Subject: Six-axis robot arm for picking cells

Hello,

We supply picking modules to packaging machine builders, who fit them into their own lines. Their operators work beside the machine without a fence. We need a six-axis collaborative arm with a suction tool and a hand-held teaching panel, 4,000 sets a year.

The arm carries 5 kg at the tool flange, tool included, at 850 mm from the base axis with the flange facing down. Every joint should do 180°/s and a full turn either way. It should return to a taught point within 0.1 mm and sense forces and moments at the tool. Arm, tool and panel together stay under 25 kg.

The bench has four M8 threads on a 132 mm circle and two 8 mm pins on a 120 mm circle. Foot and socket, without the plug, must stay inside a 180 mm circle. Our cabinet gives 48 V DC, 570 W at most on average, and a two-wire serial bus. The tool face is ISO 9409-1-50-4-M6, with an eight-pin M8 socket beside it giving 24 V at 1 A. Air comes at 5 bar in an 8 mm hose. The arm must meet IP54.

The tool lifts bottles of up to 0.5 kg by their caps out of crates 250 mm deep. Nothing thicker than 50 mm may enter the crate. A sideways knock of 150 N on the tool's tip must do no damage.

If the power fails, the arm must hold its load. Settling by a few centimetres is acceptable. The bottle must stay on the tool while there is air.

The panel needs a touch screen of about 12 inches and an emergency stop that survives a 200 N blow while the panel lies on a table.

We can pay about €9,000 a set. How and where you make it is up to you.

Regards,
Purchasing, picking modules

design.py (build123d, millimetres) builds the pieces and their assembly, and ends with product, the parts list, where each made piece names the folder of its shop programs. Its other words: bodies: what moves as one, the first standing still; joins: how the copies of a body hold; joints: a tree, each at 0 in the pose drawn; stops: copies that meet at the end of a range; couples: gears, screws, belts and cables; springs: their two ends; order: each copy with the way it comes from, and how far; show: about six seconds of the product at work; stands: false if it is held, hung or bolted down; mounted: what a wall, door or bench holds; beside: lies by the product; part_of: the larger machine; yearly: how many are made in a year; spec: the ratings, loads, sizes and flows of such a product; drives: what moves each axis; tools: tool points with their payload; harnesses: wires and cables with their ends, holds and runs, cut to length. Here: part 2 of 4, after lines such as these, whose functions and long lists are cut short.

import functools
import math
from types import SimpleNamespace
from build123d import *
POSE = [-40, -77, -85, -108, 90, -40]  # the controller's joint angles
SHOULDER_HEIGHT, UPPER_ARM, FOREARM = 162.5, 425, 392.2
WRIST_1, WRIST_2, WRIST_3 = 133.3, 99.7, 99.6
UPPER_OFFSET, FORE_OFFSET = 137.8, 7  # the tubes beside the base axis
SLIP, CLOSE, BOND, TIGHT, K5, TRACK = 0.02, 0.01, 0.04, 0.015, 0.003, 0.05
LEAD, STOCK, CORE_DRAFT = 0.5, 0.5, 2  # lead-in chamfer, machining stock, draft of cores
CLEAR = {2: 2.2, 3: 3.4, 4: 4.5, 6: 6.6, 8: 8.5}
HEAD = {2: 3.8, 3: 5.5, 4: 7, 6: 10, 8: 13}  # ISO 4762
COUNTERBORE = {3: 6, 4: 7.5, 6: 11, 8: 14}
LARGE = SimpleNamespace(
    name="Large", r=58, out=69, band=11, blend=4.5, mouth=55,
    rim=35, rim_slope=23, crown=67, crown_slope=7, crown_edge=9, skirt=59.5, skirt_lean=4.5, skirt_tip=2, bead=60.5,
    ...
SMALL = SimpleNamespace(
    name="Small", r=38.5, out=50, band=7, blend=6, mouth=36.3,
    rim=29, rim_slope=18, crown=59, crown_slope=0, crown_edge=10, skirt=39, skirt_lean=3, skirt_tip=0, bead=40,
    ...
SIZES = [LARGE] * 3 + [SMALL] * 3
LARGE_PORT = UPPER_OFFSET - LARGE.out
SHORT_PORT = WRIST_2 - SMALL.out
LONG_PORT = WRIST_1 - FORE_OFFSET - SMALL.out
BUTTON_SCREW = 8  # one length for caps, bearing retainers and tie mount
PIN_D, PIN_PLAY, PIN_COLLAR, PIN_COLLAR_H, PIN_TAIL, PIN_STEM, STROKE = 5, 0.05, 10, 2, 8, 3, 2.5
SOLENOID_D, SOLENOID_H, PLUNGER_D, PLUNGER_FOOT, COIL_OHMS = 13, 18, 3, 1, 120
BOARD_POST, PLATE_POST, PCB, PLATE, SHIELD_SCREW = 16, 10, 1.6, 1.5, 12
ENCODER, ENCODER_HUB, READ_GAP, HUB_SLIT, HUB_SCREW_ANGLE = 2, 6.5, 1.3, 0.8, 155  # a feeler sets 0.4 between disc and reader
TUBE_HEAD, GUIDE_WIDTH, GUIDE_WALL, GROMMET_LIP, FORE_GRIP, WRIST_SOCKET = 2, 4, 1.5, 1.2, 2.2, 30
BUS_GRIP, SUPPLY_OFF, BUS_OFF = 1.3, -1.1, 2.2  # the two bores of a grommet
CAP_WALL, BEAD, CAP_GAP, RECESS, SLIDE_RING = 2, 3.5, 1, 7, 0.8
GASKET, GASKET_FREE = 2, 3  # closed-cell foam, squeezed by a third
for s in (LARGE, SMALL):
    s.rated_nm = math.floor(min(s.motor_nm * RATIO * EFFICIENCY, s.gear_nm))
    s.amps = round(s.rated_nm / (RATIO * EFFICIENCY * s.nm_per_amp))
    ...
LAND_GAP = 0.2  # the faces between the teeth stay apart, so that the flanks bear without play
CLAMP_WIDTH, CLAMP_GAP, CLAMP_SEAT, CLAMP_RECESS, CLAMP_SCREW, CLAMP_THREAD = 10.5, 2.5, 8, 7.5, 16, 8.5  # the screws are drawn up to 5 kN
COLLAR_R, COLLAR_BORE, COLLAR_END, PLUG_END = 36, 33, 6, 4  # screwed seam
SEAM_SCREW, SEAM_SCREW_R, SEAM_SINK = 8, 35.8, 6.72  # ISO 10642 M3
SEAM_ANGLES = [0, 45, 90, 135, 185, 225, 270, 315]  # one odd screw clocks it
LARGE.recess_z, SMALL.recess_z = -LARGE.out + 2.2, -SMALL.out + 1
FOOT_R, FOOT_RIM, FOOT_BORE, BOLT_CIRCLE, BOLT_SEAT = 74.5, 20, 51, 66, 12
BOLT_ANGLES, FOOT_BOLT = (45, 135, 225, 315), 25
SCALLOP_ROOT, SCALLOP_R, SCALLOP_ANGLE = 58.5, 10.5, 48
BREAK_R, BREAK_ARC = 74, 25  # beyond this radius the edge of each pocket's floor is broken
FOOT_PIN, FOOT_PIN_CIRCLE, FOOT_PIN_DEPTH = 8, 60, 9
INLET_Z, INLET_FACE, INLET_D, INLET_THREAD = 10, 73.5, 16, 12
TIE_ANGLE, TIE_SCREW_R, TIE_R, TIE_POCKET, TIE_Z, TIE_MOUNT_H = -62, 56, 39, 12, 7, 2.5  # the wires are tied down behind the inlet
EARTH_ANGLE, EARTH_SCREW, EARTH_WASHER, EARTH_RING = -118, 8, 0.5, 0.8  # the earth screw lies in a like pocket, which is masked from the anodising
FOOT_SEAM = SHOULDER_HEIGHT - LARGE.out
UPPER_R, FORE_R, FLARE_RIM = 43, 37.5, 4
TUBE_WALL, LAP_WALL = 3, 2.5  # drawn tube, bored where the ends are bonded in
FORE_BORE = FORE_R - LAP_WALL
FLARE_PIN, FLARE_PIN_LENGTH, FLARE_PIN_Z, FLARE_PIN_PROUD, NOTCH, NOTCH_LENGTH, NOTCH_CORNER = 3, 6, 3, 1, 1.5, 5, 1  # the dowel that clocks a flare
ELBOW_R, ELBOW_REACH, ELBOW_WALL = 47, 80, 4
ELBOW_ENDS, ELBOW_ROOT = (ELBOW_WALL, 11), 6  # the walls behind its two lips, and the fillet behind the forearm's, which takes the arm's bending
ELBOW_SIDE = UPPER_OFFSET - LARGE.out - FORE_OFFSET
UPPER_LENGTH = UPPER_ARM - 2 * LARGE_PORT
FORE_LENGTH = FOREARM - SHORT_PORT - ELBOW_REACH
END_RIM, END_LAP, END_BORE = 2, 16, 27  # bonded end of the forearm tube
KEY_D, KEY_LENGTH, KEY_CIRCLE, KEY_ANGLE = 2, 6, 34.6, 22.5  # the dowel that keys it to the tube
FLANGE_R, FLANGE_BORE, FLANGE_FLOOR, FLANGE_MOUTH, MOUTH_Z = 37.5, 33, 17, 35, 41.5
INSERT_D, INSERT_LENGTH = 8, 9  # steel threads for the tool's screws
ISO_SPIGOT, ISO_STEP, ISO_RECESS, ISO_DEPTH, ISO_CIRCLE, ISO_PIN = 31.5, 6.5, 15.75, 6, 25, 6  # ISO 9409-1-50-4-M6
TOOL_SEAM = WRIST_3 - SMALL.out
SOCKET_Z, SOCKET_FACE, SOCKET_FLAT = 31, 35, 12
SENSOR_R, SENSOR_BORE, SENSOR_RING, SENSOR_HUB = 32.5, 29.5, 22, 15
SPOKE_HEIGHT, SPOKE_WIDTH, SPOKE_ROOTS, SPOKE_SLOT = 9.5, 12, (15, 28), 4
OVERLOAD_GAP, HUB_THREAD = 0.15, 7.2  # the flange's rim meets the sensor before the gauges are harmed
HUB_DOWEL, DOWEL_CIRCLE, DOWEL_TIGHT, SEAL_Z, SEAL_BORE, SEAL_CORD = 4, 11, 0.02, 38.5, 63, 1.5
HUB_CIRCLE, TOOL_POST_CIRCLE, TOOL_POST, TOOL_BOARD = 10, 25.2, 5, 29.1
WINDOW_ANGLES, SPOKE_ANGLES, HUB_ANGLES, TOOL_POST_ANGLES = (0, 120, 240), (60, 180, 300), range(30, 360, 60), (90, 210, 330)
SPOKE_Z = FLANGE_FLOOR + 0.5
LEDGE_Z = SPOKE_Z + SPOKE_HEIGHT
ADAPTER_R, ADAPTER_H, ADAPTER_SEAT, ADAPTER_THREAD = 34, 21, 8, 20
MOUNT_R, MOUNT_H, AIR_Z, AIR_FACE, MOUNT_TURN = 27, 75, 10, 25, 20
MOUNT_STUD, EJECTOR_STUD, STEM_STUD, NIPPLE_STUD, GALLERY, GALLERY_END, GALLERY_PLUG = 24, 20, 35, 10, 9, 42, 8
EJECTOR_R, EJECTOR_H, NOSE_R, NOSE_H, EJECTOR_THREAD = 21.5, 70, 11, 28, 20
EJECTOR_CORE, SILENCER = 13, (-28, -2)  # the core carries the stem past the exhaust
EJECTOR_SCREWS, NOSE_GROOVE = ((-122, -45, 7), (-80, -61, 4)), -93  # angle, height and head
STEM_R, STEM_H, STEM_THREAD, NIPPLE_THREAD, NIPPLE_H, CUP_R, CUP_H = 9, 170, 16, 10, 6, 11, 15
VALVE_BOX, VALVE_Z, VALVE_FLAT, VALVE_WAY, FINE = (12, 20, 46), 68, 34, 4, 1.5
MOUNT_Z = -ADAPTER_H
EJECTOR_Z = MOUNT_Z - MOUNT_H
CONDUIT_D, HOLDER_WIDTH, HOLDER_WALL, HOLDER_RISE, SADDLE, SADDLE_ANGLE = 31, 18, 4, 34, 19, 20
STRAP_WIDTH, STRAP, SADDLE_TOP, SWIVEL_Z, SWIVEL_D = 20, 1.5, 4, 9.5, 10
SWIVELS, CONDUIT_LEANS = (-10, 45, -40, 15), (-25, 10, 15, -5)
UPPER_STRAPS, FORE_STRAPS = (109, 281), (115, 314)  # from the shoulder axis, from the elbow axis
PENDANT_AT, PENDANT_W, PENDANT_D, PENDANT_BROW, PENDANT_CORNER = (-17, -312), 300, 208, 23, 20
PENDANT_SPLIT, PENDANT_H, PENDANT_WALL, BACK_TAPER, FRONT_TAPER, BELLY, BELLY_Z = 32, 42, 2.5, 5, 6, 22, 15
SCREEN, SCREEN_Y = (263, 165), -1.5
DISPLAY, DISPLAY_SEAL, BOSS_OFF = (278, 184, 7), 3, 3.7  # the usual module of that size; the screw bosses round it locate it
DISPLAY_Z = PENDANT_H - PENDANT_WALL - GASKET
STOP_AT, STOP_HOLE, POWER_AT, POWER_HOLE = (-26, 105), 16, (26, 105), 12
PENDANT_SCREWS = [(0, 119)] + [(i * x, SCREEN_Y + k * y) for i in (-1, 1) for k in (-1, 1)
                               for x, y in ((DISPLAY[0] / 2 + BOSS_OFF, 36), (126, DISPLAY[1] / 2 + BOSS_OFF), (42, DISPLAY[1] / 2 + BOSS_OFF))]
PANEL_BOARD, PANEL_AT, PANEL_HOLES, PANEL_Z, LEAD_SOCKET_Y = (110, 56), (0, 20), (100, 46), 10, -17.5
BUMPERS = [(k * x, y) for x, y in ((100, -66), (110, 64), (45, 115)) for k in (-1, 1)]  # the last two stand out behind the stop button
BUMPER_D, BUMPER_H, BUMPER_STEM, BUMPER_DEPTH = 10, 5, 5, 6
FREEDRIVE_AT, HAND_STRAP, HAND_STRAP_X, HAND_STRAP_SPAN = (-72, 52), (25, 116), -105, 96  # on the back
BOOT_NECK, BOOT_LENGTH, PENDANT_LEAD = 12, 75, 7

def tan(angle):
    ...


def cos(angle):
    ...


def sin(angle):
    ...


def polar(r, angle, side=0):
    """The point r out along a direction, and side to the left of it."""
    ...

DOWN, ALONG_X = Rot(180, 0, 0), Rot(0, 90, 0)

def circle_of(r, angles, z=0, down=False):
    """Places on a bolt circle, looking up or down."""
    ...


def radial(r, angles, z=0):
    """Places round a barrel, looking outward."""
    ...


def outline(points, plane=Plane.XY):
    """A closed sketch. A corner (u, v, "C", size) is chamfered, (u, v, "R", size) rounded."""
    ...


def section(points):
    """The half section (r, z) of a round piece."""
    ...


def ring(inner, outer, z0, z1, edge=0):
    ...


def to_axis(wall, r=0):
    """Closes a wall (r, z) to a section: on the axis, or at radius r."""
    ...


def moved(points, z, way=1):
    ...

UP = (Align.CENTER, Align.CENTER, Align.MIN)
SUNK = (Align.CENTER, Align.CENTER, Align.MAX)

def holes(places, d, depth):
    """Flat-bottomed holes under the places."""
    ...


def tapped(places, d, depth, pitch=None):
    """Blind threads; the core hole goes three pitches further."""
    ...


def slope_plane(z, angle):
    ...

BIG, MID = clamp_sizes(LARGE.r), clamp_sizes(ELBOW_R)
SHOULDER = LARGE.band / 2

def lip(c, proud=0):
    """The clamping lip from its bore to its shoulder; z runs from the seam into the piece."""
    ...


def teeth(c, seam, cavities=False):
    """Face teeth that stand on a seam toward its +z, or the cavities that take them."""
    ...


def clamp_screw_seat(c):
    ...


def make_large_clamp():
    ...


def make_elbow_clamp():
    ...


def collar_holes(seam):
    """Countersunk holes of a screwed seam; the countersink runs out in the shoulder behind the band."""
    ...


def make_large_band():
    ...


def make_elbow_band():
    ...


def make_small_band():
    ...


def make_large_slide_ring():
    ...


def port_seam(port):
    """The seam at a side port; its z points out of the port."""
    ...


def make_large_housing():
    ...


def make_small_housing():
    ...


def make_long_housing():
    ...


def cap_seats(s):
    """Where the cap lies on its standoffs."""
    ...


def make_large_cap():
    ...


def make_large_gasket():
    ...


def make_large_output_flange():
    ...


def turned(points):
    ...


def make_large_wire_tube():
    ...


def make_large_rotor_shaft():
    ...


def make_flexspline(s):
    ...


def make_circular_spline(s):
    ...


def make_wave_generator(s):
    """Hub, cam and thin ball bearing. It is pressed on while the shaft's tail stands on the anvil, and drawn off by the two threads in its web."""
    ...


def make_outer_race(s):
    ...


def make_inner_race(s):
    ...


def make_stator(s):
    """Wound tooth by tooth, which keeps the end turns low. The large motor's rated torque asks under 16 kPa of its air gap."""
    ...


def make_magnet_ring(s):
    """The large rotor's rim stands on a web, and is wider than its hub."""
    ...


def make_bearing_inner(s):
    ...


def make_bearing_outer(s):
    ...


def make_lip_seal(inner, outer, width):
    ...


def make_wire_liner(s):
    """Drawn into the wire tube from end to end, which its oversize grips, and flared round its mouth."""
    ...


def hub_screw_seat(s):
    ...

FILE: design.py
def make_output_encoder(s):
    """Its slit hub is clamped on the wire tube, and comes off when the board under it is changed."""
    hub, corner = s.tube + 6, (Align.MIN, Align.MIN, Align.MIN)
    with BuildPart() as part:
        revolve(section([(s.tube, 0, "C", 0.2), (s.encoder, 0), (s.encoder, ENCODER), (hub, ENCODER), (hub, ENCODER_HUB), (s.tube, ENCODER_HUB)]), Axis.Z)
        # the slit, the cut that frees the jaw from the disc, and the seat of the screw's head
        for x, y, width, height in ((-HUB_SLIT / 2, 0, HUB_SLIT, ENCODER_HUB), (0, -s.r, s.r, 0.5), (3, s.tube + 0.6, s.r, ENCODER_HUB)):
            with Locations(Rot(0, 0, HUB_SCREW_ANGLE) * Pos(x, y, ENCODER)):
                Box(width, 2 * s.r, height, align=corner, mode=Mode.SUBTRACT)
        holes([hub_screw_seat(s)], CLEAR[2], 3)
        holes([hub_screw_seat(s)], 2, 8)
    return part.part


def make_solenoid():
    return turned([(PLUNGER_D / 2 + 0.05, 0), (SOLENOID_D / 2, 0), (SOLENOID_D / 2, SOLENOID_H, "C", LEAD), (PLUNGER_D / 2 + 0.05, SOLENOID_H)])


def make_plunger():
    """Its head is the button that frees the joint by hand."""
    return turned([(0, -STROKE - PLUNGER_FOOT), (PLUNGER_D / 2 + 0.5, -STROKE - PLUNGER_FOOT), (PLUNGER_D / 2 + 0.5, -STROKE), (PLUNGER_D / 2, -STROKE),
                   (PLUNGER_D / 2, SOLENOID_H), (PLUNGER_D, SOLENOID_H), (PLUNGER_D, SOLENOID_H + 4, "C", 0.4), (0, SOLENOID_H + 4)])


@functools.cache
def make_grommet(hole, bore):
    """One bore grips the supply wires and one the bus pair. It is laid round them once their plugs have passed the hole; its slits are left out"""
    waist, edge, top = hole / 2, hole / 2 + GROMMET_LIP, PCB + GROMMET_LIP
    with BuildPart() as part:
        revolve(section(to_axis([(edge, -GROMMET_LIP, "C", 0.7), (edge, 0), (waist, 0), (waist, PCB), (edge, PCB), (edge, top, "C", 0.7)])), Axis.Z)
        for x, d in ((SUPPLY_OFF, bore), (BUS_OFF, BUS_GRIP)):
            holes([Pos(x, 0, top)], d, top + GROMMET_LIP)
    return part.part


# ================================================================ fasteners
def hex_socket(top, flats, depth):
    with BuildSketch(Plane.XY.offset(top)) as key:
        RegularPolygon(flats / 2, 6, major_radius=False)
    extrude(key.sketch, -depth, mode=Mode.SUBTRACT)


@functools.cache
def make_cap_screw(d, length):
    """ISO 4762."""
    with BuildPart() as part:
        revolve(section([(0, -length), (d / 2, -length, "C", d / 8), (d / 2, 0), (HEAD[d] / 2, 0), (HEAD[d] / 2, d, "C", d / 10), (0, d)]), Axis.Z)
        hex_socket(d, {2: 1.5, 3: 2.5, 4: 3, 6: 5, 8: 6}[d], 0.55 * d)
    return part.part


@functools.cache
def make_button_screw(length):
    """ISO 7380 M3."""
    with BuildPart() as part:
        revolve(section([(0, -length), (1.5, -length, "C", 0.35), (1.5, 0), (2.85, 0), (2.85, 1.65, "R", 1.4), (0, 1.65)]), Axis.Z)
        hex_socket(1.65, 2, 1)
    return part.part


def make_seam_screw():
    """ISO 10642 M3."""
    with BuildPart() as part:
        revolve(section([(0, -SEAM_SCREW), (1.5, -SEAM_SCREW, "C", 0.3), (1.5, 1.5 - SEAM_SINK / 2), (SEAM_SINK / 2, 0), (0, 0)]), Axis.Z)
        hex_socket(0, 2, 1.1)
    return part.part


def make_tapping_screw():
    with BuildPart() as part:
        revolve(section([(0, -9.5), (0.3, -9.5), (1.45, -7.2), (1.45, 0), (2.75, 0), (2.75, 2.4, "R", 1), (0, 2.4)]), Axis.Z)
        hex_socket(2.4, 2, 1.3)
    return part.part


def standoff_depth(length):
    return min(length - 1, 7)


@functools.cache
def make_standoff(length, stud):
    """Hexagon standoff M3, male and female."""
    with BuildPart() as part:
        with BuildSketch():
            RegularPolygon(2.5, 6, major_radius=False, rotation=30)
        extrude(amount=length)
        Cylinder(1.5, stud, align=SUNK)
        holes([Pos(0, 0, length)], 3, standoff_depth(length))
    return part.part


def make_dowel(d, length):
    return turned([(0, 0), (d / 2, 0, "C", 0.4), (d / 2, length, "C", 0.4), (0, length)])


# ================================================================ foot, tubes and elbow
def foot_profile(proud=0):
    return [(FOOT_BORE, 0, "C", 1), (FOOT_R, 0, "C", LEAD), (FOOT_R, FOOT_RIM, "R", 20), (LARGE.r, FOOT_SEAM - SHOULDER),
            *moved(lip(BIG, proud), FOOT_SEAM, -1)[::-1], (BIG.bore, FOOT_SEAM - 12), (FOOT_BORE, FOOT_SEAM - 23)]


def scallop_outline(reach=30):
    """The pocket over a foot bolt, about +x."""
    apex = SCALLOP_ROOT + SCALLOP_R - SCALLOP_R / sin(SCALLOP_ANGLE)
    return [(apex + reach, reach * tan(SCALLOP_ANGLE)), (apex, 0, "R", SCALLOP_R), (apex + reach, -reach * tan(SCALLOP_ANGLE))]


INLET = radial(INLET_FACE, [-90], INLET_Z)[0]
TIE_MOUNT, EARTH = circle_of(TIE_SCREW_R, (TIE_ANGLE, EARTH_ANGLE), TIE_Z, down=True)


def make_foot():
    with BuildPart() as part:
        revolve(section(foot_profile()), Axis.Z)
        add(teeth(BIG, Pos(0, 0, FOOT_SEAM)))
        bevel = section([(BREAK_R, FOOT_RIM), (BREAK_R + 1, FOOT_RIM - 1), (BREAK_R + 1, FOOT_RIM)])
        for angle in BOLT_ANGLES:
            extrude(outline(scallop_outline(), Plane(Rot(0, 0, angle) * Pos(0, 0, FOOT_RIM))), FOOT_SEAM, dir=(0, 0, 1), mode=Mode.SUBTRACT)
            revolve(Rot(0, 0, angle - BREAK_ARC / 2) * bevel, Axis.Z, BREAK_ARC, mode=Mode.SUBTRACT)
        holes(circle_of(BOLT_CIRCLE, BOLT_ANGLES, FOOT_RIM), CLEAR[8], FOOT_RIM)
        holes(circle_of(BOLT_CIRCLE, BOLT_ANGLES, FOOT_RIM), COUNTERBORE[8], FOOT_RIM - BOLT_SEAT)
        holes(circle_of(FOOT_PIN_CIRCLE, (0, 180), 0, down=True), FOOT_PIN, FOOT_PIN_DEPTH)
        holes([INLET * DOWN], INLET_D + 1, 5)
        holes([INLET], INLET_THREAD, 12)
        holes([INLET], INLET_THREAD - FINE, 30)
        with BuildSketch():
            with Locations(*circle_of((TIE_SCREW_R + TIE_R) / 2, (TIE_ANGLE, EARTH_ANGLE))):
                SlotCenterToCenter(TIE_SCREW_R - TIE_R, TIE_POCKET)
        extrude(amount=TIE_Z, mode=Mode.SUBTRACT)
        tapped([TIE_MOUNT], 3, 7)
        tapped([EARTH], 4, EARTH_SCREW)
    return part.part


def make_earth_washer():
    """DIN 6798 A; its teeth are left out"""
    return turned(ring(2.15, 4, 0, EARTH_WASHER))


def make_tie_mount():
    """The cable tie goes round the bar at its free end."""
    reach = TIE_SCREW_R - TIE_R
    with BuildPart() as part:
        extrude(outline([(4.5, -4.5, "R", 4), (4.5, 4.5, "R", 4), (-reach - 1.5, 4.5, "R", 1), (-reach - 1.5, -4.5, "R", 1)]), TIE_MOUNT_H, dir=(0, 0, 1))
        Hole(CLEAR[3] / 2)
        with Locations((3 - reach, 0, 0)):
            Box(3, 4.5, TIE_MOUNT_H, align=UP, mode=Mode.SUBTRACT)
    return part.part


UPPER_FLARE = SimpleNamespace(name="Upper flare", seam=BIG, rim=LARGE.r - 0.3, tube=UPPER_R, root=SHOULDER + FLARE_RIM + 14, lap=30)
FORE_FLARE = SimpleNamespace(name="Forearm flare", seam=MID, rim=ELBOW_R - 0.3, tube=FORE_R, root=SHOULDER + FLARE_RIM + 9, lap=25)


def flare_profile(f):
    """Lip, rim and cone; then the spigot in the tube, which thins toward its tip so that the bond doesn't peel"""
    spigot, bore, tip = f.tube - LAP_WALL - BOND, f.tube - LAP_WALL - 3.5, f.root + f.lap
    return [*lip(f.seam, -LAND_GAP), (f.rim, SHOULDER), (f.rim, SHOULDER + FLARE_RIM, "R", 3), (f.tube, f.root), (spigot, f.root), (spigot, tip, "C", LEAD),
            (bore + 1.5, tip), (bore, f.root), (f.seam.bore, SHOULDER + 2)]


def flare_pin(f):
    return radial(f.tube - LAP_WALL, [0], f.root + FLARE_PIN_Z)[0]


def flare(f):
    with BuildPart() as part:
        revolve(section(flare_profile(f)), Axis.Z)
        add(teeth(f.seam, Pos(), cavities=True), mode=Mode.SUBTRACT)
        holes([flare_pin(f)], FLARE_PIN - DOWEL_TIGHT, FLARE_PIN_LENGTH)
    return part.part


def make_upper_flare():
    return flare(UPPER_FLARE)


def make_forearm_flare():
    return flare(FORE_FLARE)


def tube_mouth(f):
    """A tube's end over a flare's spigot, from the drawn bore outward."""
    bore, deep = f.tube - LAP_WALL, f.root + f.lap + 1
    return [(f.tube - TUBE_WALL, deep + 1), (bore, deep), (bore, f.root, "C", 0.2), (f.tube, f.root)]


def notch_outline(f):
    half, floor = FLARE_PIN / 2 + SLIP, f.tube - LAP_WALL + NOTCH
    return [(floor - 5, -half), (floor, -half, "R", NOTCH_CORNER), (floor, half, "R", NOTCH_CORNER), (floor - 5, half)]


def notch(f, seam):
    """In the tube's bore, for the flare's dowel."""
    extrude(outline(notch_outline(f), Plane(seam).offset(f.root)), NOTCH_LENGTH, dir=seam.z_axis.direction, mode=Mode.SUBTRACT)


def upper_tube_profile():
    end = tube_mouth(UPPER_FLARE)
    return end + moved(end, UPPER_LENGTH, -1)[::-1]


UPPER_SEAMS = (Pos(), Pos(0, 0, UPPER_LENGTH) * DOWN)


def make_upper_tube():
    with BuildPart() as part:
        revolve(section(upper_tube_profile()), Axis.Z)
        for seam in UPPER_SEAMS:
            notch(UPPER_FLARE, seam)
    return part.part


def forearm_tube_profile():
    end = FORE_LENGTH - SMALL.band / 2
    stop = FORE_LENGTH - COLLAR_END - END_RIM
    return [*tube_mouth(FORE_FLARE), (FORE_R, end, "C", 0.3), (COLLAR_R + 0.1, end, "C", 0.3), (COLLAR_R + 0.1, stop),
            (FORE_BORE, stop, "C", 0.3), (FORE_BORE, stop - END_LAP - 1), (FORE_R - TUBE_WALL, stop - END_LAP - 2)]


KEY = circle_of(KEY_CIRCLE, [KEY_ANGLE], COLLAR_END)[0]
KEYWAY = Plane((0, 0, FORE_LENGTH), (0, 1, 0), (0, 0, -1)).location * KEY * DOWN  # the same place, on the tube


def make_forearm_tube():
    with BuildPart() as part:
        revolve(section(forearm_tube_profile()), Axis.Z)
        notch(FORE_FLARE, Pos())
        holes([KEYWAY], KEY_D, KEY_LENGTH + 0.5)
    return part.part


FOREARM_END = [
    (END_BORE, -PLUG_END, "C", 1), (COLLAR_BORE - SLIP, -PLUG_END, "C", LEAD), (COLLAR_BORE - SLIP, COLLAR_END), (COLLAR_R, COLLAR_END),
    (COLLAR_R, COLLAR_END + END_RIM, "C", 0.3), (FORE_BORE - BOND, COLLAR_END + END_RIM), (FORE_BORE - BOND, COLLAR_END + END_RIM + END_LAP, "C", LEAD),
    (FORE_BORE - 2.5, COLLAR_END + END_RIM + END_LAP), (FORE_BORE - 2.5, COLLAR_END + 4), (END_BORE, PLUG_END)]


def make_forearm_end():
    """Bonded into the tube, where a dowel sets wrist 1 parallel to the elbow"""
    with BuildPart() as part:
        revolve(section(FOREARM_END), Axis.Z)
        holes(radial(COLLAR_BORE, SEAM_ANGLES), 3, 7)
        holes([KEY * DOWN], KEY_D - DOWEL_TIGHT, KEY_LENGTH)
        with Locations(KEY * Pos(0, 0, KEY_LENGTH)):
            Cone((KEY_D - 0.1) / 2, 0, 0.28 * KEY_D, align=UP, mode=Mode.SUBTRACT)
    return part.part


ELBOW_SEAMS = (Plane((0, ELBOW_SIDE, 0), (0, 0, 1), (0, 1, 0)).location, Pos(0, 0, ELBOW_REACH))


def elbow_body(wall=0):
    """The bend from the elbow joint (+y) to the forearm (+z): ovals that fan round the inner corner."""
    y0, z1, big, small = ELBOW_SIDE - SHOULDER, ELBOW_REACH - SHOULDER, LARGE.r - 0.3 - wall, ELBOW_R - 0.3 - wall
    ovals = []
    for angle in range(0, 91, 15):
        t = angle / 90
        rise, run = 0.88 * sin(angle) + 0.12 * t, 0.88 * cos(angle) + 0.12 * (1 - t)
        back = Vector(0, y0 - (y0 + small) * rise, z1 - (z1 + big) * run)
        throat = Vector(0, y0 - (y0 - small) * rise, z1 - (z1 - big) * run)
        centre, high, wide = (back + throat) / 2, (throat - back) / 2, Vector(big + (small - big) * t, 0, 0)
        turns = range(0, 360, 15)
        ovals.append(Face(Wire(Edge.make_spline([centre + high * cos(a) + wide * sin(a) for a in turns], periodic=True, parameters=list(range(len(turns) + 1))))))
    with BuildPart() as part:
        loft(ovals)
        if wall:
            for seam, end in zip(ELBOW_SEAMS, ELBOW_ENDS):
                split(bisect_by=Plane(seam).offset(-SHOULDER - end), keep=Keep.BOTTOM)
            fillet(part.faces().sort_by(Axis.Z)[-1].edges(), ELBOW_ROOT)
    return part.part


def make_elbow():
    with BuildPart() as part:
        add(elbow_body())
        for seam, c, end in zip(ELBOW_SEAMS, (BIG, MID), ELBOW_ENDS):
            revolve(outline([*moved(lip(c), 0, -1), (c.bore, -SHOULDER)], Plane(seam * Plane.XZ.location)), seam.z_axis)
            add(teeth(c, seam))
            holes([seam], 2 * c.bore, SHOULDER + end + 1)
        add(elbow_body(ELBOW_WALL), mode=Mode.SUBTRACT)
    return part.part


def make_inlet():
    """Hybrid socket, whose shell takes the cable's screen into the foot's bare thread. The 6 m cable from the control box is left out"""
    return turned([(0, -10), (INLET_THREAD / 2, -10, "C", LEAD), (INLET_THREAD / 2, 0), (INLET_D / 2, 0), (INLET_D / 2, 6, "C", 1), (5.5, 6), (5.5, 2), (0, 2)])


# ================================================================ tool end
BAND_STOP = TOOL_SEAM - SMALL.band / 2  # the band bears on the sensor's own shoulder, and the flange stays free
FLANGE_TOP = BAND_STOP - 1.5
TOOL_FLANGE = [
    (0, ISO_DEPTH), (ISO_RECESS, ISO_DEPTH, "R", 1), (ISO_RECESS, 0, "C", LEAD), (ISO_SPIGOT, 0, "C", 1.2), (ISO_SPIGOT, ISO_STEP), (FLANGE_R, ISO_STEP, "C", 2),
    (FLANGE_R, FLANGE_TOP), (FLANGE_MOUTH, FLANGE_TOP), (FLANGE_MOUTH, MOUTH_Z), (FLANGE_BORE, MOUTH_Z, "C", 0.8),
    (FLANGE_BORE, FLANGE_FLOOR), (0, FLANGE_FLOOR)]
ISO_THREADS = circle_of(ISO_CIRCLE, BOLT_ANGLES, 0, down=True)
HUB_PINS, HUB_SCREWS = [Pos(x, 0, FLANGE_FLOOR) for x in (0, DOWEL_CIRCLE)], circle_of(HUB_CIRCLE, HUB_ANGLES, FLANGE_FLOOR)
SOCKET = radial(SOCKET_FACE, [0], SOCKET_Z)[0]


def make_tool_flange():
    with BuildPart() as part:
        revolve(section(TOOL_FLANGE), Axis.Z)
        tapped(ISO_THREADS, INSERT_D, INSERT_LENGTH + 2, 1)
        holes(circle_of(ISO_CIRCLE, [0], 0, down=True), ISO_PIN, ISO_DEPTH)
        tapped(HUB_SCREWS, 4, HUB_THREAD)
        holes(HUB_PINS, HUB_DOWEL - DOWEL_TIGHT, 5)
        flat = [(SOCKET_FACE + out, SOCKET_Z + k * (SOCKET_FLAT / 2 + out)) for out, k in ((3, -1), (0, -1), (0, 1), (3, 1))]  # bevelled at both ends
        extrude(section(flat), FLANGE_R, both=True, mode=Mode.SUBTRACT)
        holes([SOCKET], 8, 3)
    return part.part


def make_thread_insert():
    return turned(ring(3, INSERT_D / 2, -INSERT_LENGTH, 0, 0.3))


SEAL_ROOT = FLANGE_BORE - 0.8 * SEAL_CORD
SEAL_GROOVE = [(SENSOR_R, SEAL_Z - 1), (SEAL_ROOT, SEAL_Z - 1), (SEAL_ROOT, SEAL_Z + 1), (SENSOR_R, SEAL_Z + 1)]
SENSOR_BODY = [
    (0, FLANGE_FLOOR), (SENSOR_HUB, FLANGE_FLOOR), (SENSOR_HUB + 1.5, SPOKE_Z), (SENSOR_R, SPOKE_Z, "C", LEAD), *SEAL_GROOVE,
    (SENSOR_R, MOUTH_Z + 0.5), (FLANGE_MOUTH - 0.5, MOUTH_Z + 0.5), (FLANGE_MOUTH - 0.5, FLANGE_TOP + OVERLOAD_GAP),
    (COLLAR_R + 1, FLANGE_TOP + OVERLOAD_GAP), (COLLAR_R + 1, BAND_STOP), (COLLAR_R, BAND_STOP),
    (COLLAR_R, TOOL_SEAM + COLLAR_END, "C", LEAD), (COLLAR_BORE, TOOL_SEAM + COLLAR_END, "C", LEAD),
    (COLLAR_BORE, TOOL_SEAM - PLUG_END - 1), (SENSOR_BORE, TOOL_SEAM - PLUG_END - 1), (SENSOR_BORE, LEDGE_Z), (0, LEDGE_Z)]
WINDOW_R, WINDOW, WINDOW_ARC = (SENSOR_HUB + 1 + SENSOR_RING) / 2, SENSOR_RING - SENSOR_HUB - 1, 60
SPOKE_R, SPOKE_LENGTH = sum(SPOKE_ROOTS) / 2, SPOKE_ROOTS[1] - SPOKE_ROOTS[0]
DOWEL_SLOT = (HUB_DOWEL + 1, HUB_DOWEL + 2 * SLIP)  # one dowel centres the hub; the other only clocks it


def make_sensor_body():
    """Force sensor: three gauged spokes join the ring on wrist 3 to the hub that carries the flange.
    They are sized for 150 N sideways on the cup"""
    with BuildPart() as part:
        revolve(section(SENSOR_BODY), Axis.Z)
        with BuildSketch():
            for angle in WINDOW_ANGLES:
                SlotArc(Edge.make_three_point_arc(*(polar(WINDOW_R, angle + k * WINDOW_ARC / 2) for k in (-1, 0, 1))), WINDOW)
            with Locations(*circle_of(SPOKE_R, SPOKE_ANGLES)), GridLocations(0, SPOKE_WIDTH + SPOKE_SLOT, 1, 2):
                SlotOverall(SPOKE_LENGTH, SPOKE_SLOT)
            with Locations((DOWEL_CIRCLE, 0)):
                SlotOverall(*DOWEL_SLOT)
        extrude(amount=LEDGE_Z, mode=Mode.SUBTRACT)
        holes(circle_of(HUB_CIRCLE, HUB_ANGLES, LEDGE_Z), CLEAR[4], LEDGE_Z)
        holes([Pos(0, 0, LEDGE_Z)], HUB_DOWEL + SLIP, LEDGE_Z)
        holes(circle_of(TOOL_POST_CIRCLE, TOOL_POST_ANGLES, LEDGE_Z), 3, LEDGE_Z)
        holes([SOCKET], 7, 7)
        collar_holes(Pos(0, 0, TOOL_SEAM))
    return part.part


def make_sensor_seal():
    with BuildPart() as part:
        Torus((SEAL_BORE + SEAL_CORD) / 2, SEAL_CORD / 2)
    return part.part

def make_strain_gauge():
    """Silicon gauges lie at both roots of the spoke, where it bends most: one full bridge for bending along the tool, one for across it."""
    with BuildPart() as part:
        Box(SPOKE_LENGTH - 1, SPOKE_WIDTH - 0.5, 0.3, align=UP)
    return part.part


TOOL_NOTCH, GAUGE_PITCH, GAUGE_ROW = (22, 12), 1.3, 26.5
TOOL_LINK, TOOL_BUS, TOOL_TIE, TIE_HOLE, TIE_BAR = (14, 11.3), (4.2, 18.3), (17, 162), 3, 2.5  # the link's sockets, and radius and angle of its tie
GAUGE_NETS = ("GND", "BEND{}_P", "BEND{}_N", "SIDE{}_P", "SIDE{}_N", "+3V3")


def make_tool_board():
    with BuildPart() as part:
        with BuildSketch():
            Circle(TOOL_BOARD)
            with Locations((TOOL_BOARD, 0)):
                RectangleRounded(*TOOL_NOTCH, 2, mode=Mode.SUBTRACT)
        extrude(amount=PCB)
        holes(circle_of(TOOL_POST_CIRCLE, TOOL_POST_ANGLES, PCB), 3.2, PCB)
        holes(circle_of(SPOKE_R - 2, SPOKE_ANGLES, PCB), 3, PCB)
        holes([Pos(*polar(TOOL_TIE[0] + k * (TIE_BAR + TIE_HOLE) / 2, TOOL_TIE[1]), PCB) for k in (-1, 1)], TIE_HOLE, PCB)
        holes([Pos(*TOOL_LINK, PCB) * Pos(-8.4, y, 0) for y in (-1.25, 1.25)], 1.7, PCB)  # pegs of the Nano-Fit socket
    return part.part


def make_tool_socket():
    """M8, eight pins."""
    return turned([(0, -3.5), (2.7, -3.5), (2.7, -1.9), (4, -1.9), (4, 0), (5, 0), (5, 2), (4, 2), (4, 9, "C", 0.4), (0, 9)])


PLUG_EXIT = (20, 0, 16)


def make_tool_plug():
    """M8, angled."""
    with BuildPart() as part:
        revolve(section([(0, 9), (4, 9), (4, 3), (5.2, 3, "C", 0.4), (5.2, 11), (4.5, 11), (4.5, 21, "R", 2), (0, 21)]), Axis.Z)
        with Locations(Pos(0, 0, PLUG_EXIT[2]) * ALONG_X):
            Cone(4, 3, PLUG_EXIT[0], align=UP)
    return part.part


# ================================================================ suction tool
ADAPTER = [(ADAPTER_THREAD / 2, MOUNT_Z), (ADAPTER_R, MOUNT_Z, "C", 1), (ADAPTER_R, 0, "C", 1), (ISO_RECESS - SLIP, 0),
           (ISO_RECESS - SLIP, 4, "C", LEAD), (ADAPTER_THREAD / 2, 4)]
ADAPTER_SCREWS = circle_of(ISO_CIRCLE, BOLT_ANGLES, -ADAPTER_SEAT, down=True)


def make_tool_adapter():
    with BuildPart() as part:
        revolve(section(ADAPTER), Axis.Z)
        holes(ADAPTER_SCREWS, CLEAR[6], ADAPTER_SEAT)
        holes([p * DOWN for p in ADAPTER_SCREWS], COUNTERBORE[6], ADAPTER_H)
        holes(circle_of(ISO_CIRCLE, [0]), ISO_PIN - DOWEL_TIGHT, 7)
    return part.part


STUD_Z, EJECTOR_ROOM = MOUNT_Z + MOUNT_STUD, EJECTOR_Z + EJECTOR_STUD + 8
STUD_RELIEF = [(ADAPTER_THREAD / 2, MOUNT_Z), (ADAPTER_THREAD / 2 - 1.2, MOUNT_Z), (ADAPTER_THREAD / 2 - 1.2, MOUNT_Z + 3), (ADAPTER_THREAD / 2, MOUNT_Z + 3)]
EJECTOR_MOUNT = [
    (0, EJECTOR_ROOM), ((EJECTOR_THREAD - FINE) / 2, EJECTOR_ROOM), ((EJECTOR_THREAD - FINE) / 2, EJECTOR_ROOM - 5), (EJECTOR_THREAD / 2, EJECTOR_ROOM - 5),
    (EJECTOR_THREAD / 2, EJECTOR_Z), (MOUNT_R, EJECTOR_Z, "C", 3), (MOUNT_R, MOUNT_Z, "C", LEAD), *STUD_RELIEF[1:], (ADAPTER_THREAD / 2, STUD_Z, "C", 1),
    (NIPPLE_THREAD / 2, STUD_Z), (NIPPLE_THREAD / 2, STUD_Z - GALLERY_PLUG - 2), (GALLERY / 2, STUD_Z - GALLERY_PLUG - 2),
    (GALLERY / 2, MOUNT_Z - GALLERY_END), (0, MOUNT_Z - GALLERY_END)]
AIR_PORT = radial(AIR_FACE, [90], MOUNT_Z - AIR_Z)[0]
VALVE = radial(AIR_FACE, [0], MOUNT_Z - VALVE_Z)[0]
VALVE_SCREWS = [VALVE * Pos(-23.5, y, 0) for y in (-6, 6)]
VALVE_PORTS = [VALVE * Pos(x, 0, 0) for x in (-29, -18)]


def make_ejector_mount():
    """Air goes in at the side, down the gallery, out through the valve and back in over the ejector."""
    with BuildPart() as part:
        revolve(section(EJECTOR_MOUNT), Axis.Z)
        holes([AIR_PORT * DOWN], 16, 5)
        holes([AIR_PORT], NIPPLE_THREAD, 9)
        holes([AIR_PORT], NIPPLE_THREAD - 1, 12)
        holes([AIR_PORT], 6, AIR_FACE)
        with Locations(VALVE):
            Box(2 * VALVE_FLAT, MOUNT_R, 5, align=UP, mode=Mode.SUBTRACT)
        tapped(VALVE_SCREWS, 3, 9)
        holes(VALVE_PORTS, VALVE_WAY, AIR_FACE)
    return part.part


def make_gallery_plug():
    """Its taper is left out"""
    with BuildPart() as part:
        revolve(section([(0, -GALLERY_PLUG), (NIPPLE_THREAD / 2, -GALLERY_PLUG, "C", LEAD), (NIPPLE_THREAD / 2, 0), (0, 0)]), Axis.Z)
        hex_socket(0, 5, 4)
    return part.part


VALVE_LEAD = (-22, VALVE_BOX[1] / 2, VALVE_BOX[0] / 2)


def make_air_valve():
    """A pulse on tool output 0 opens it to pick, one on output 1 shuts it to let go. Without power it stays as it is, so a stop keeps the load."""
    high, wide, long = VALVE_BOX
    with BuildPart() as part:
        with Locations((1 - VALVE_FLAT, 0, 0)):
            Box(long, wide, high, align=(Align.MIN, Align.CENTER, Align.MIN))
        chamfer(part.faces().sort_by(Axis.Z)[-1].edges(), 1)
        holes([VALVE.inverse() * p * DOWN for p in VALVE_SCREWS], CLEAR[3], high)
    return part.part


HOSE_EXIT = (0, 20, 11)


def make_air_elbow():
    with BuildPart() as part:
        with BuildSketch():
            RegularPolygon(6.5, 6, major_radius=False)
        extrude(amount=4)
        revolve(section([(0, -7), (5, -7, "C", LEAD), (5, 4), (6.2, 4), (6.2, 18, "R", 3), (0, 18)]), Axis.Z)
        with Locations(Pos(0, 0, HOSE_EXIT[2]) * Rot(-90, 0, 0)):
            Cylinder(6, HOSE_EXIT[1], align=UP)
            Cylinder(2.5, HOSE_EXIT[1], align=UP, mode=Mode.SUBTRACT)
        holes([Pos(0, 0, 14)], 6, 25)
    return part.part


def make_ejector():
    """In-line ejector; the drive air leaves through the silencer and the ring of windows. Its nozzles are left out"""
    end = -EJECTOR_H - NOSE_H
    with BuildPart() as part:
        revolve(section([(3, EJECTOR_STUD), (EJECTOR_THREAD / 2, EJECTOR_STUD, "C", 1), (EJECTOR_THREAD / 2, 0), (EJECTOR_R, 0), (EJECTOR_R, -EJECTOR_H, "R", 3),
                         (NOSE_R + 4, -EJECTOR_H - 4), (NOSE_R + 4, -EJECTOR_H - 10, "C", 1), (NOSE_R, -EJECTOR_H - 10), (NOSE_R, end, "C", 1),
                         (STEM_THREAD / 2, end), (STEM_THREAD / 2, end + STEM_STUD + 3), (3, end + STEM_STUD + 3)]), Axis.Z)
        for room in (ring(EJECTOR_CORE, EJECTOR_R - 1.5, *SILENCER), ring(NOSE_R - 0.4, NOSE_R, NOSE_GROOVE - 1, NOSE_GROOVE + 1)):
            revolve(section(room), Axis.Z, mode=Mode.SUBTRACT)
        holes(radial(EJECTOR_CORE, (90, 270), sum(SILENCER) / 2), 5, EJECTOR_CORE)
        with Locations(*[p for z in (-6, -15, -24) for p in radial(EJECTOR_R, range(10, 360, 20), z)]):
            Box(6, 4, 4, mode=Mode.SUBTRACT)
        for angle, z, head in EJECTOR_SCREWS:
            seat = radial(EJECTOR_R, [angle], z)
            holes(seat, head + 1, 2)
            with Locations(seat[0] * Pos(0, 0, -0.4)):
                Cylinder(head / 2, 2, align=SUNK)
            with BuildSketch(Plane(seat[0])):
                RegularPolygon(head / 4, 6)
            extrude(amount=-1.8, mode=Mode.SUBTRACT)
    return part.part


def make_silencer():
    return turned(ring(EJECTOR_CORE + 2, EJECTOR_R - 1.5, *SILENCER))


STEM = [(GALLERY / 2, STEM_STUD), (STEM_THREAD / 2, STEM_STUD, "C", 1), (STEM_THREAD / 2, 3), (STEM_THREAD / 2 - 1.1, 3), (STEM_THREAD / 2 - 1.1, 0), (STEM_R, 0),
        (STEM_R, -STEM_H, "C", LEAD), (NIPPLE_THREAD / 2, -STEM_H), (NIPPLE_THREAD / 2, NIPPLE_STUD + 2 - STEM_H), (GALLERY / 2, NIPPLE_STUD + 2 - STEM_H)]


def make_stem():
    return turned(STEM)


def make_cup_nipple():
    with BuildPart() as part:
        with BuildSketch():
            RegularPolygon(8, 6, major_radius=False)
        extrude(amount=-NIPPLE_H)
        revolve(section([(0, NIPPLE_STUD), (5, NIPPLE_STUD, "C", LEAD), (5, -NIPPLE_H), (3.5, -NIPPLE_H), (3.5, -NIPPLE_H - 4), (4.5, -NIPPLE_H - 4), (3.5, -NIPPLE_H - 6), (0, -NIPPLE_H - 6)]), Axis.Z)
        Hole(2.5)
    return part.part


def make_suction_cup():
    return turned([(3.5, 0), (7, 0), (7, -4), (9.5, -7, "R", 1), (6.5, -10), (CUP_R, -CUP_H), (CUP_R - 1, -CUP_H), (5, -10), (7.5, -7), (5, -4), (3.5, -4)])


# ================================================================ conduit holders
def make_conduit_saddle():
    """Its vee lies on the tube; x points away from the tube, z along it."""
    with BuildPart() as part:
        drop, top = -SADDLE * tan(SADDLE_ANGLE), SWIVEL_Z
        extrude(outline([(0, 0), (drop, -SADDLE), (top, -SADDLE, "R", 2), (top, SADDLE, "R", 2), (drop, SADDLE)]), STRAP_WIDTH / 2 + 2.5, both=True)
        with Locations((SADDLE_TOP + STRAP / 2, 0, 0)):
            Box(STRAP, 3 * SADDLE, STRAP_WIDTH + 0.4, mode=Mode.SUBTRACT)
        holes([Pos(top, 0, 0) * ALONG_X], SWIVEL_D, 3)
    return part.part


def make_conduit_clip():
    """It swivels on the saddle; its hinge and latch are drawn shut, as one ring"""
    with BuildPart() as part:
        with Locations(Pos(SWIVEL_Z, 0, 0) * ALONG_X):
            Cylinder(SWIVEL_D / 2, 3, align=SUNK)
        with BuildSketch():
            with Locations((SWIVEL_Z + 3, 0)):
                Rectangle(6, 22)
            with Locations((HOLDER_RISE, 0)):
                RectangleRounded(CONDUIT_D + 2 * HOLDER_WALL, CONDUIT_D + 3 * HOLDER_WALL, 12)
                Circle(CONDUIT_D / 2, mode=Mode.SUBTRACT)
        extrude(amount=HOLDER_WIDTH / 2, both=True)
    return part.part


def make_strap(r):
    with BuildPart() as part:
        with BuildSketch():
            for grow, mode in ((STRAP, Mode.ADD), (0, Mode.SUBTRACT)):
                x, y = r / cos(SADDLE_ANGLE) + SADDLE_TOP + grow, SADDLE + grow
                leaves = math.degrees(math.atan2(y, x) + math.acos((r + grow) / math.hypot(x, y)))
                with BuildLine():
                    Polyline(polar(r + grow, -leaves), (x, -y), (x, y), polar(r + grow, leaves))
                    CenterArc((0, 0), r + grow, leaves, 360 - 2 * leaves)
                make_face(mode=mode)
        extrude(amount=STRAP_WIDTH / 2, both=True)
    return part.part


# ================================================================ pendant
WELL_Z, LIP, BOOT_Z = 22, 1.5, PENDANT_SPLIT - BOOT_NECK / 2
RIM_SEAL, RIM_SEAL_FREE, RIM_SEAL_EDGES = 1.35, 2, (PENDANT_WALL / 2, PENDANT_WALL / 2 + 2.7)  # foam between the shells
DISPLAY_POSTS = [(x, SCREEN_Y + y) for x in (-120, -65, 65, 120) for y in (-76, 76)]
SEAL_INSIDE, WINDOW_RIB = [size - 2 * DISPLAY_SEAL for size in DISPLAY[:2]], (2, 1.6)
PANEL_SCREWS = [(PANEL_AT[0] + i * PANEL_HOLES[0] / 2, PANEL_AT[1] + k * PANEL_HOLES[1] / 2) for i in (-1, 1) for k in (-1, 1)]
STRAP_SCREWS = [(HAND_STRAP_X, k * HAND_STRAP_SPAN / 2) for k in (-1, 1)]
BLIND_BOSSES = [(BUMPERS, BUMPER_STEM - 0.3, BUMPER_DEPTH), (STRAP_SCREWS, 2.3, 9)]  # places, hole and depth


def pendant_corners(inset, drawn_in=0):
    x, y, corner = PENDANT_W / 2 - inset - drawn_in, PENDANT_D / 2 - inset - drawn_in, ("R", PENDANT_CORNER - inset)
    brow = [(k * 55, y + PENDANT_BROW, "R", 300) for k in (1, -1)]
    return [(-x, -y, *corner), (x, -y, *corner), (x, y, *corner), *brow, (-x, y, *corner)]


def pendant_outline(inset, z=PENDANT_SPLIT, drawn_in=0):
    return outline(pendant_corners(inset, drawn_in), Plane.XY.offset(z))


def pendant_half(way, inset=0):
    """The front (way 1) or back (-1) as a solid, or the room that lies inset within it."""
    with BuildPart() as part:
        if way > 0:
            extrude(pendant_outline(inset), PENDANT_H - PENDANT_SPLIT - inset, dir=(0, 0, 1))
            draft(part.faces().filter_by(Axis.Z, reverse=True), Plane.XY.offset(PENDANT_SPLIT), FRONT_TAPER)
            fillet(part.faces().sort_by(Axis.Z)[-1].edges(), 5 - inset)
        else:
            knee = pendant_outline(inset, BELLY_Z + inset / 2, (PENDANT_SPLIT - BELLY_Z) * tan(BACK_TAPER))
            loft([pendant_outline(inset), knee, pendant_outline(inset, inset, BELLY - 0.7 * inset)], ruled=True)
    return part.part


def make_pendant_front():
    under = PENDANT_H - PENDANT_WALL
    with BuildPart() as part:
        add(pendant_half(1))
        add(pendant_half(1, PENDANT_WALL), mode=Mode.SUBTRACT)
        extrude(pendant_outline(PENDANT_WALL / 2), LIP + RIM_SEAL, dir=(0, 0, 1), mode=Mode.SUBTRACT)
        with BuildSketch(Plane.XY.offset(under)):  # a rib stiffens the window's edge and screens the gasket
            with Locations((0, SCREEN_Y)):
                RectangleRounded(*(size + 2 * WINDOW_RIB[0] for size in SCREEN), 4)
        extrude(amount=-WINDOW_RIB[1], taper=2)
        with BuildSketch(Plane.XY.offset(under - WINDOW_RIB[1])):
            with Locations((0, SCREEN_Y)):
                RectangleRounded(*SCREEN, 2)
        extrude(amount=PENDANT_WALL + WINDOW_RIB[1], taper=1, mode=Mode.SUBTRACT)
        with BuildSketch(Plane.XY.offset(under)):
            for at, d in ((STOP_AT, STOP_HOLE), (POWER_AT, POWER_HOLE)):
                with Locations(at):
                    Circle(d / 2 + 0.15)
        extrude(amount=PENDANT_WALL, mode=Mode.SUBTRACT)
        with Locations(*[(x, y, WELL_Z + PENDANT_WALL) for x, y in PENDANT_SCREWS]):
            Cone(3, 3.25, under - WELL_Z - PENDANT_WALL, align=UP)
            Cone(1.15, 1, 13, align=UP, mode=Mode.SUBTRACT)
    return part.part


def boot_notch(grow=0):
    half = BOOT_NECK / 2 + grow
    return [(-half, BOOT_Z - half, "R", half - 0.5), (half, BOOT_Z - half, "R", half - 0.5), (half + 1, PENDANT_SPLIT + LIP), (-half - 1, PENDANT_SPLIT + LIP)]


def make_pendant_back():
    with BuildPart() as room:
        add(pendant_half(-1, PENDANT_WALL))
        with Locations(*PENDANT_SCREWS):
            Cone(5.6, 5.2, WELL_Z + PENDANT_WALL, align=UP, mode=Mode.SUBTRACT)
        for places, d, depth in BLIND_BOSSES:
            with Locations(*places):
                Cone(d / 2 + 2.1, d / 2 + 1.9, depth + 2, align=UP, mode=Mode.SUBTRACT)
    with BuildPart() as part:
        add(pendant_half(-1))
        with Locations(*BUMPERS[-2:]):  # legs under the brow
            Cone(BUMPER_D / 2 - 0.3, BUMPER_D / 2, BELLY_Z, align=UP)
        add(room.part, mode=Mode.SUBTRACT)
        for places, d, depth in BLIND_BOSSES:
            with Locations(*places):
                Cone(d / 2, d / 2 - 0.1, depth, align=UP, mode=Mode.SUBTRACT)
        holes([Pos(*FREEDRIVE_AT, PENDANT_WALL)], POWER_HOLE + 0.3, PENDANT_WALL)
        extrude(pendant_outline(PENDANT_WALL / 2 + 0.15) - pendant_outline(PENDANT_WALL), LIP, dir=(0, 0, 1))
        with Locations(*PENDANT_SCREWS):
            Cone(3.6, 3.2, WELL_Z, align=UP, mode=Mode.SUBTRACT)
            Cylinder(1.65, PENDANT_SPLIT, align=UP, mode=Mode.SUBTRACT)
        with Locations(*[(x, y, PANEL_Z) for x, y in PANEL_SCREWS]):
            Cone(3.2, 3, PANEL_Z - 1, align=SUNK)
            Cone(1.05, 1.15, PANEL_Z - 1.5, align=SUNK, mode=Mode.SUBTRACT)
        high = DISPLAY_Z - DISPLAY[2]
        with Locations(*[(x, y, high) for x, y in DISPLAY_POSTS]):  # they press the display to the front
            Cone(4.6, 4.35, high - 2, align=SUNK)
            Cone(3.05, 3.3, high - PENDANT_WALL - 1.5, align=SUNK, mode=Mode.SUBTRACT)
        extrude(outline(boot_notch(), Plane.XZ.offset(PENDANT_D / 2)), 5, both=True, mode=Mode.SUBTRACT)
    return part.part


def make_pendant_gasket():
    outer, inner = (pendant_outline(inset, 0) for inset in RIM_SEAL_EDGES)
    with BuildPart() as part:
        extrude(outer - inner, RIM_SEAL_FREE, dir=(0, 0, 1))
    return part.part


def make_pendant_board():
    with BuildPart() as part:
        with BuildSketch():
            Rectangle(*PANEL_BOARD)
            with GridLocations(*PANEL_HOLES, 2, 2):
                Circle(1.6, mode=Mode.SUBTRACT)
            with Locations((0, LEAD_SOCKET_Y - 5.8)), GridLocations(7.7, 0, 2, 1):  # pegs of the Micro-Fit socket
                Circle(1.5, mode=Mode.SUBTRACT)
        extrude(amount=PCB)
    return part.part


def make_display():
    with BuildPart() as part:
        Box(*DISPLAY, align=SUNK)
    return part.part


def make_display_gasket():
    """Self-adhesive, on the display's rim, where it lies close to the screws"""
    with BuildPart() as part:
        with BuildSketch():
            RectangleRounded(*DISPLAY[:2], 2)
            RectangleRounded(*SEAL_INSIDE, 2, mode=Mode.SUBTRACT)
        extrude(amount=GASKET_FREE)
    return part.part


STOP_DEPTH, POWER_DEPTH = 18, 16


def make_stop_button():
    return turned([(0, -STOP_DEPTH), (STOP_HOLE / 2, -STOP_DEPTH, "C", LEAD), (STOP_HOLE / 2, 4), (10, 4), (10, 7), (13.5, 7), (13.5, 21, "R", 2), (0, 21)])


def make_stop_collar():
    return turned([(STOP_HOLE / 2 + 0.1, 0), (18.5, 0), (18.5, 1), (13, 4), (STOP_HOLE / 2 + 0.1, 4)])


def make_push_button():
    return turned([(0, -POWER_DEPTH), (POWER_HOLE / 2, -POWER_DEPTH, "C", LEAD), (POWER_HOLE / 2, 0), (8, 0), (8, 1.5, "C", 0.8), (6, 1.5), (6, 1), (0, 1)])


def make_panel_nut(d):
    with BuildPart() as part:
        with BuildSketch():
            RegularPolygon(d / 2 + 1.5, 6, major_radius=False)
            Circle(d / 2, mode=Mode.SUBTRACT)
        extrude(amount=-3)
    return part.part


def make_bumper():
    return turned(to_axis([(BUMPER_D / 2 - 0.5, -BUMPER_H, "R", 1), (BUMPER_D / 2, 0), (BUMPER_STEM / 2, 0), (BUMPER_STEM / 2, BUMPER_DEPTH - 0.5, "C", 0.8)]))


def make_hand_strap():
    """Elastic: it lies flat until the hand goes under it, whose fingers then reach the freedrive button."""
    with BuildPart() as part:
        with BuildSketch():
            RectangleRounded(*HAND_STRAP, 4)
            with GridLocations(0, HAND_STRAP_SPAN, 1, 2):
                Circle(1.6, mode=Mode.SUBTRACT)
        extrude(amount=-STRAP)
    return part.part


def make_cable_boot():
    """Its groove lies in the back shell's notch; the ribbed tail points to -y."""
    ribs = [point for k in range(8) for r, y in [(7.5 - 0.35 * k, -6 - 8 * k)] for point in ((r, y), (r - 0.25, y - 6), (r - 1, y - 6), (r - 1, y - 8))]
    with BuildPart() as part:
        revolve(outline([(0, 6), (9, 6), (9, 4), (4, 4), (4, 0), (10, 0), (10, -3), *ribs, (4.7, -70), (4.5, -BOOT_LENGTH), (0, -BOOT_LENGTH)]), Axis.Y)
        for y, top in ((0, PENDANT_SPLIT + 0.3), (PENDANT_WALL / 2, PENDANT_SPLIT + LIP)):  # the shells squeeze its neck
            neck = [(p[0], min(p[1], top) - BOOT_Z, *p[2:]) for p in boot_notch(0.3)]
            extrude(outline(neck, Plane.XZ.offset(-y)), 4 - y, dir=(0, 1, 0))
        Cylinder(PENDANT_LEAD / 2, 3 * BOOT_LENGTH, rotation=(90, 0, 0), mode=Mode.SUBTRACT)
    return part.part


# ================================================================ places
SOLE = Pos(0, 0, FOOT_BOLT - BOLT_SEAT)  # the bench's top; the foot bolts reach into it as far as z = 0
TURRET = SOLE * Pos(0, 0, SHOULDER_HEIGHT) * Rot(0, 0, POSE[0])
ARM = TURRET * Rot(0, POSE[1] + 90, 0)
FORE = ARM * Pos(0, 0, UPPER_ARM) * Rot(0, POSE[2], 0)
WRIST = FORE * Pos(0, WRIST_1, FOREARM) * Rot(0, POSE[3] + 90, 0)
JOINTS = [
    TURRET * Rot(0, 0, 90),
    ARM * Plane((0, UPPER_OFFSET, 0), (0, 0, 1), (0, 1, 0)).location,
    ARM * Plane((0, UPPER_OFFSET, UPPER_ARM), (0, 0, -1), (0, 1, 0)).location,
    FORE * Plane((0, FORE_OFFSET, FOREARM), (0, 0, -1), (0, -1, 0)).location,
    WRIST * Plane((0, 0, 0), (0, -1, 0), (0, 0, -1)).location,
    WRIST * Pos(0, 0, WRIST_2) * Rot(0, 0, POSE[4]) * Plane((0, 0, 0), (0, 0, -1), (0, -1, 0)).location]
UPPER = ARM * Pos(0, UPPER_OFFSET, 0)
ELBOW = FORE * Pos(0, FORE_OFFSET, 0)
TOOL = JOINTS[5] * Rot(0, 0, -POSE[5]) * Pos(0, 0, -WRIST_3)
MOUNT = TOOL * Rot(0, 0, MOUNT_TURN)
BENCH, PENDANT = SOLE * Rot(0, 0, POSE[0]), SOLE * Pos(*PENDANT_AT, BUMPER_H)
SEAMS = [SOLE * Pos(0, 0, FOOT_SEAM), JOINTS[0] * port_seam(LARGE_PORT), ELBOW * ELBOW_SEAMS[0],
         JOINTS[4] * port_seam(LONG_PORT), JOINTS[5] * port_seam(SHORT_PORT), TOOL * Pos(0, 0, TOOL_SEAM)]
OUTPUTS = [seam * Pos(0, 0, s.out) for seam, s in zip(SEAMS, SIZES)]
TUBE_SEAMS = [JOINTS[j] * port_seam(LARGE_PORT) for j in (1, 2)]
CLAMPED = SEAMS[:3] + TUBE_SEAMS
MID_SEAM = ELBOW * ELBOW_SEAMS[1]
FORE_SEAM = JOINTS[3] * port_seam(SHORT_PORT)
FLARE_PINS = [TUBE_SEAMS[0] * seam * flare_pin(UPPER_FLARE) for seam in UPPER_SEAMS] + [MID_SEAM * flare_pin(FORE_FLARE)]
SCREWED = SEAMS[3:] + [FORE_SEAM]
HALVES = (Rot(0, 0, 90), Rot(0, 0, -90))
STRAPS = [UPPER * Pos(0, 0, z) for z in UPPER_STRAPS] + [ELBOW * Pos(0, 0, z) for z in FORE_STRAPS]
HOLDERS = [p * Pos(r / cos(SADDLE_ANGLE), 0, 0) for p, r in zip(STRAPS, (UPPER_R, UPPER_R, FORE_R, FORE_R))]
CLIPS = [holder * Rot(angle, 0, 0) for holder, angle in zip(HOLDERS, SWIVELS)]
BOOT, FREEDRIVE = PENDANT * Pos(0, -PENDANT_D / 2, BOOT_Z), PENDANT * Pos(*FREEDRIVE_AT, 0) * DOWN


def copies(piece, frames, places=(Pos(),)):
    return [frame * place * piece for frame in frames for place in places]


def in_joints(s, piece, places=(Pos(),), frames=JOINTS):
    """The copies of a piece in the three joints of one size."""
    return copies(piece, frames[:3] if s is LARGE else frames[3:], places)


def in_all(piece, places):
    """The copies of a piece that both sizes share."""
    return [c for s in (LARGE, SMALL) for c in in_joints(s, piece, places(s))]


def at_brake(s, z):
    return circle_of(s.brake_circle, [s.brake_angle], z)


def at_bearings(s):
    return [Pos(0, 0, s.front_z), Pos(0, 0, s.rear_z)]


def at_grommets(j):
    """Over the hollow shaft, and at the port."""
    s = SIZES[j]
    return [JOINTS[j] * Pos(0, 0, s.grommet_z) * Rot(0, 0, -90), JOINTS[j] * Pos(s.port_grommet, 0, s.board_z) * Rot(0, 0, 90)]


def at_cap_posts(s, length):
    return [seat * Pos(0, 0, -length) for seat, h in zip(cap_seats(s), s.cap_posts) if h == length]


if __name__ == "__main__":
    L, S = LARGE, SMALL
    assembly = Compound(children=[
        SOLE * make_foot(),  # Foot-1
        SOLE * INLET * make_inlet(),  # Inlet socket-1
        SOLE * TIE_MOUNT * make_tie_mount(),  # Tie mount-1
        SOLE * TIE_MOUNT * Pos(0, 0, TIE_MOUNT_H) * make_button_screw(BUTTON_SCREW),  # Tie mount screw-1
        SOLE * EARTH * make_earth_washer(),  # Earth washer-1
        SOLE * EARTH * Pos(0, 0, EARTH_WASHER + EARTH_RING) * make_cap_screw(4, EARTH_SCREW),  # Earth screw-1
        *copies(make_cap_screw(8, FOOT_BOLT), [SOLE], circle_of(BOLT_CIRCLE, BOLT_ANGLES, BOLT_SEAT)),  # Foot bolt
        *in_joints(L, make_large_housing()),  # Large housing
        *copies(make_small_housing(), JOINTS[3::2]),  # Small housing
        JOINTS[4] * make_long_housing(),  # Long housing-1
        TUBE_SEAMS[0] * make_upper_tube(),  # Upper tube-1
        *copies(make_upper_flare(), TUBE_SEAMS[:1], UPPER_SEAMS),  # Upper flare
        ELBOW * make_elbow(),  # Elbow-1
        MID_SEAM * make_forearm_tube(),  # Forearm tube-1
        MID_SEAM * make_forearm_flare(),  # Forearm flare-1
        *copies(make_dowel(FLARE_PIN, FLARE_PIN_LENGTH), FLARE_PINS, [Pos(0, 0, FLARE_PIN_PROUD - FLARE_PIN_LENGTH)]),  # Flare dowel
        FORE_SEAM * make_forearm_end(),  # Forearm end-1
        FORE_SEAM * KEY * make_dowel(KEY_D, KEY_LENGTH),  # Forearm dowel-1
        *copies(make_large_clamp(), CLAMPED, HALVES),  # Large clamp
        *copies(make_elbow_clamp(), [MID_SEAM], HALVES),  # Elbow clamp
        *copies(make_cap_screw(4, CLAMP_SCREW), CLAMPED, [h * clamp_screw_seat(BIG) for h in HALVES]),  # Clamp screw
        *copies(make_cap_screw(4, CLAMP_SCREW), [MID_SEAM], [h * clamp_screw_seat(MID) for h in HALVES]),  # Clamp screw
        *copies(make_seam_screw(), SCREWED, radial(SEAM_SCREW_R, SEAM_ANGLES)),  # Seam screw
        *copies(make_large_band(), CLAMPED),  # Large band
        MID_SEAM * make_elbow_band(),  # Elbow band-1
        *copies(make_small_band(), SCREWED),  # Small band
        *in_joints(L, make_large_slide_ring(), [Pos(0, 0, L.face_z - SLIDE_RING)]),  # Large slide ring
        *in_joints(L, make_large_cap()),  # Large cap
        *in_joints(L, make_large_gasket(), [slope_plane(L.rim, L.rim_slope).location]),  # Large gasket
        *in_joints(L, make_large_output_flange(), frames=OUTPUTS),  # Large output flange
        *in_joints(L, make_large_wire_tube(), frames=OUTPUTS),  # Large wire tube
        *in_joints(L, make_wire_liner(L), frames=OUTPUTS),  # Large wire liner
        *in_joints(L, make_circular_spline(L), frames=OUTPUTS),  # Large circular spline
        *in_joints(L, make_inner_race(L), frames=OUTPUTS),  # Large roller bearing inner ring
        *in_joints(L, make_cap_screw(L.screw, L.ring_screw), circle_of(L.ring_circle, L.screw_angles, L.ring_seat_z, True), OUTPUTS),  # Large flange screw
        *in_joints(L, make_lip_seal(L.step - TRACK, L.nose_seal_r, L.seal_w), [Pos(0, 0, L.nose_z)]),  # Large nose seal
        *in_joints(L, make_output_encoder(L), [Pos(0, 0, L.output_ring_z)]),  # Large output encoder ring
        *in_joints(L, make_outer_race(L)),  # Large roller bearing outer ring
        *in_joints(L, make_flexspline(L)),  # Large flexspline
        *in_joints(L, make_wave_generator(L)),  # Large wave generator
        *in_joints(L, make_cap_screw(L.screw, L.gear_screw), circle_of(L.gear_circle, L.screw_angles, L.race_z, True)),  # Large gear screw
        *in_joints(L, make_lip_seal(L.shaft - TRACK, L.seal_r, L.seal_w), [Pos(0, 0, L.web_z) * DOWN]),  # Large motor seal
        *in_joints(L, make_stator(L)),  # Large stator

        *in_joints(L, make_magnet_ring(L)),  # Large rotor
        *in_joints(L, make_large_rotor_shaft()),  # Large rotor shaft
        *in_joints(L, make_bearing_inner(L), at_bearings(L)),  # Large bearing inner ring
        *in_joints(L, make_bearing_outer(L), at_bearings(L)),  # Large bearing outer ring
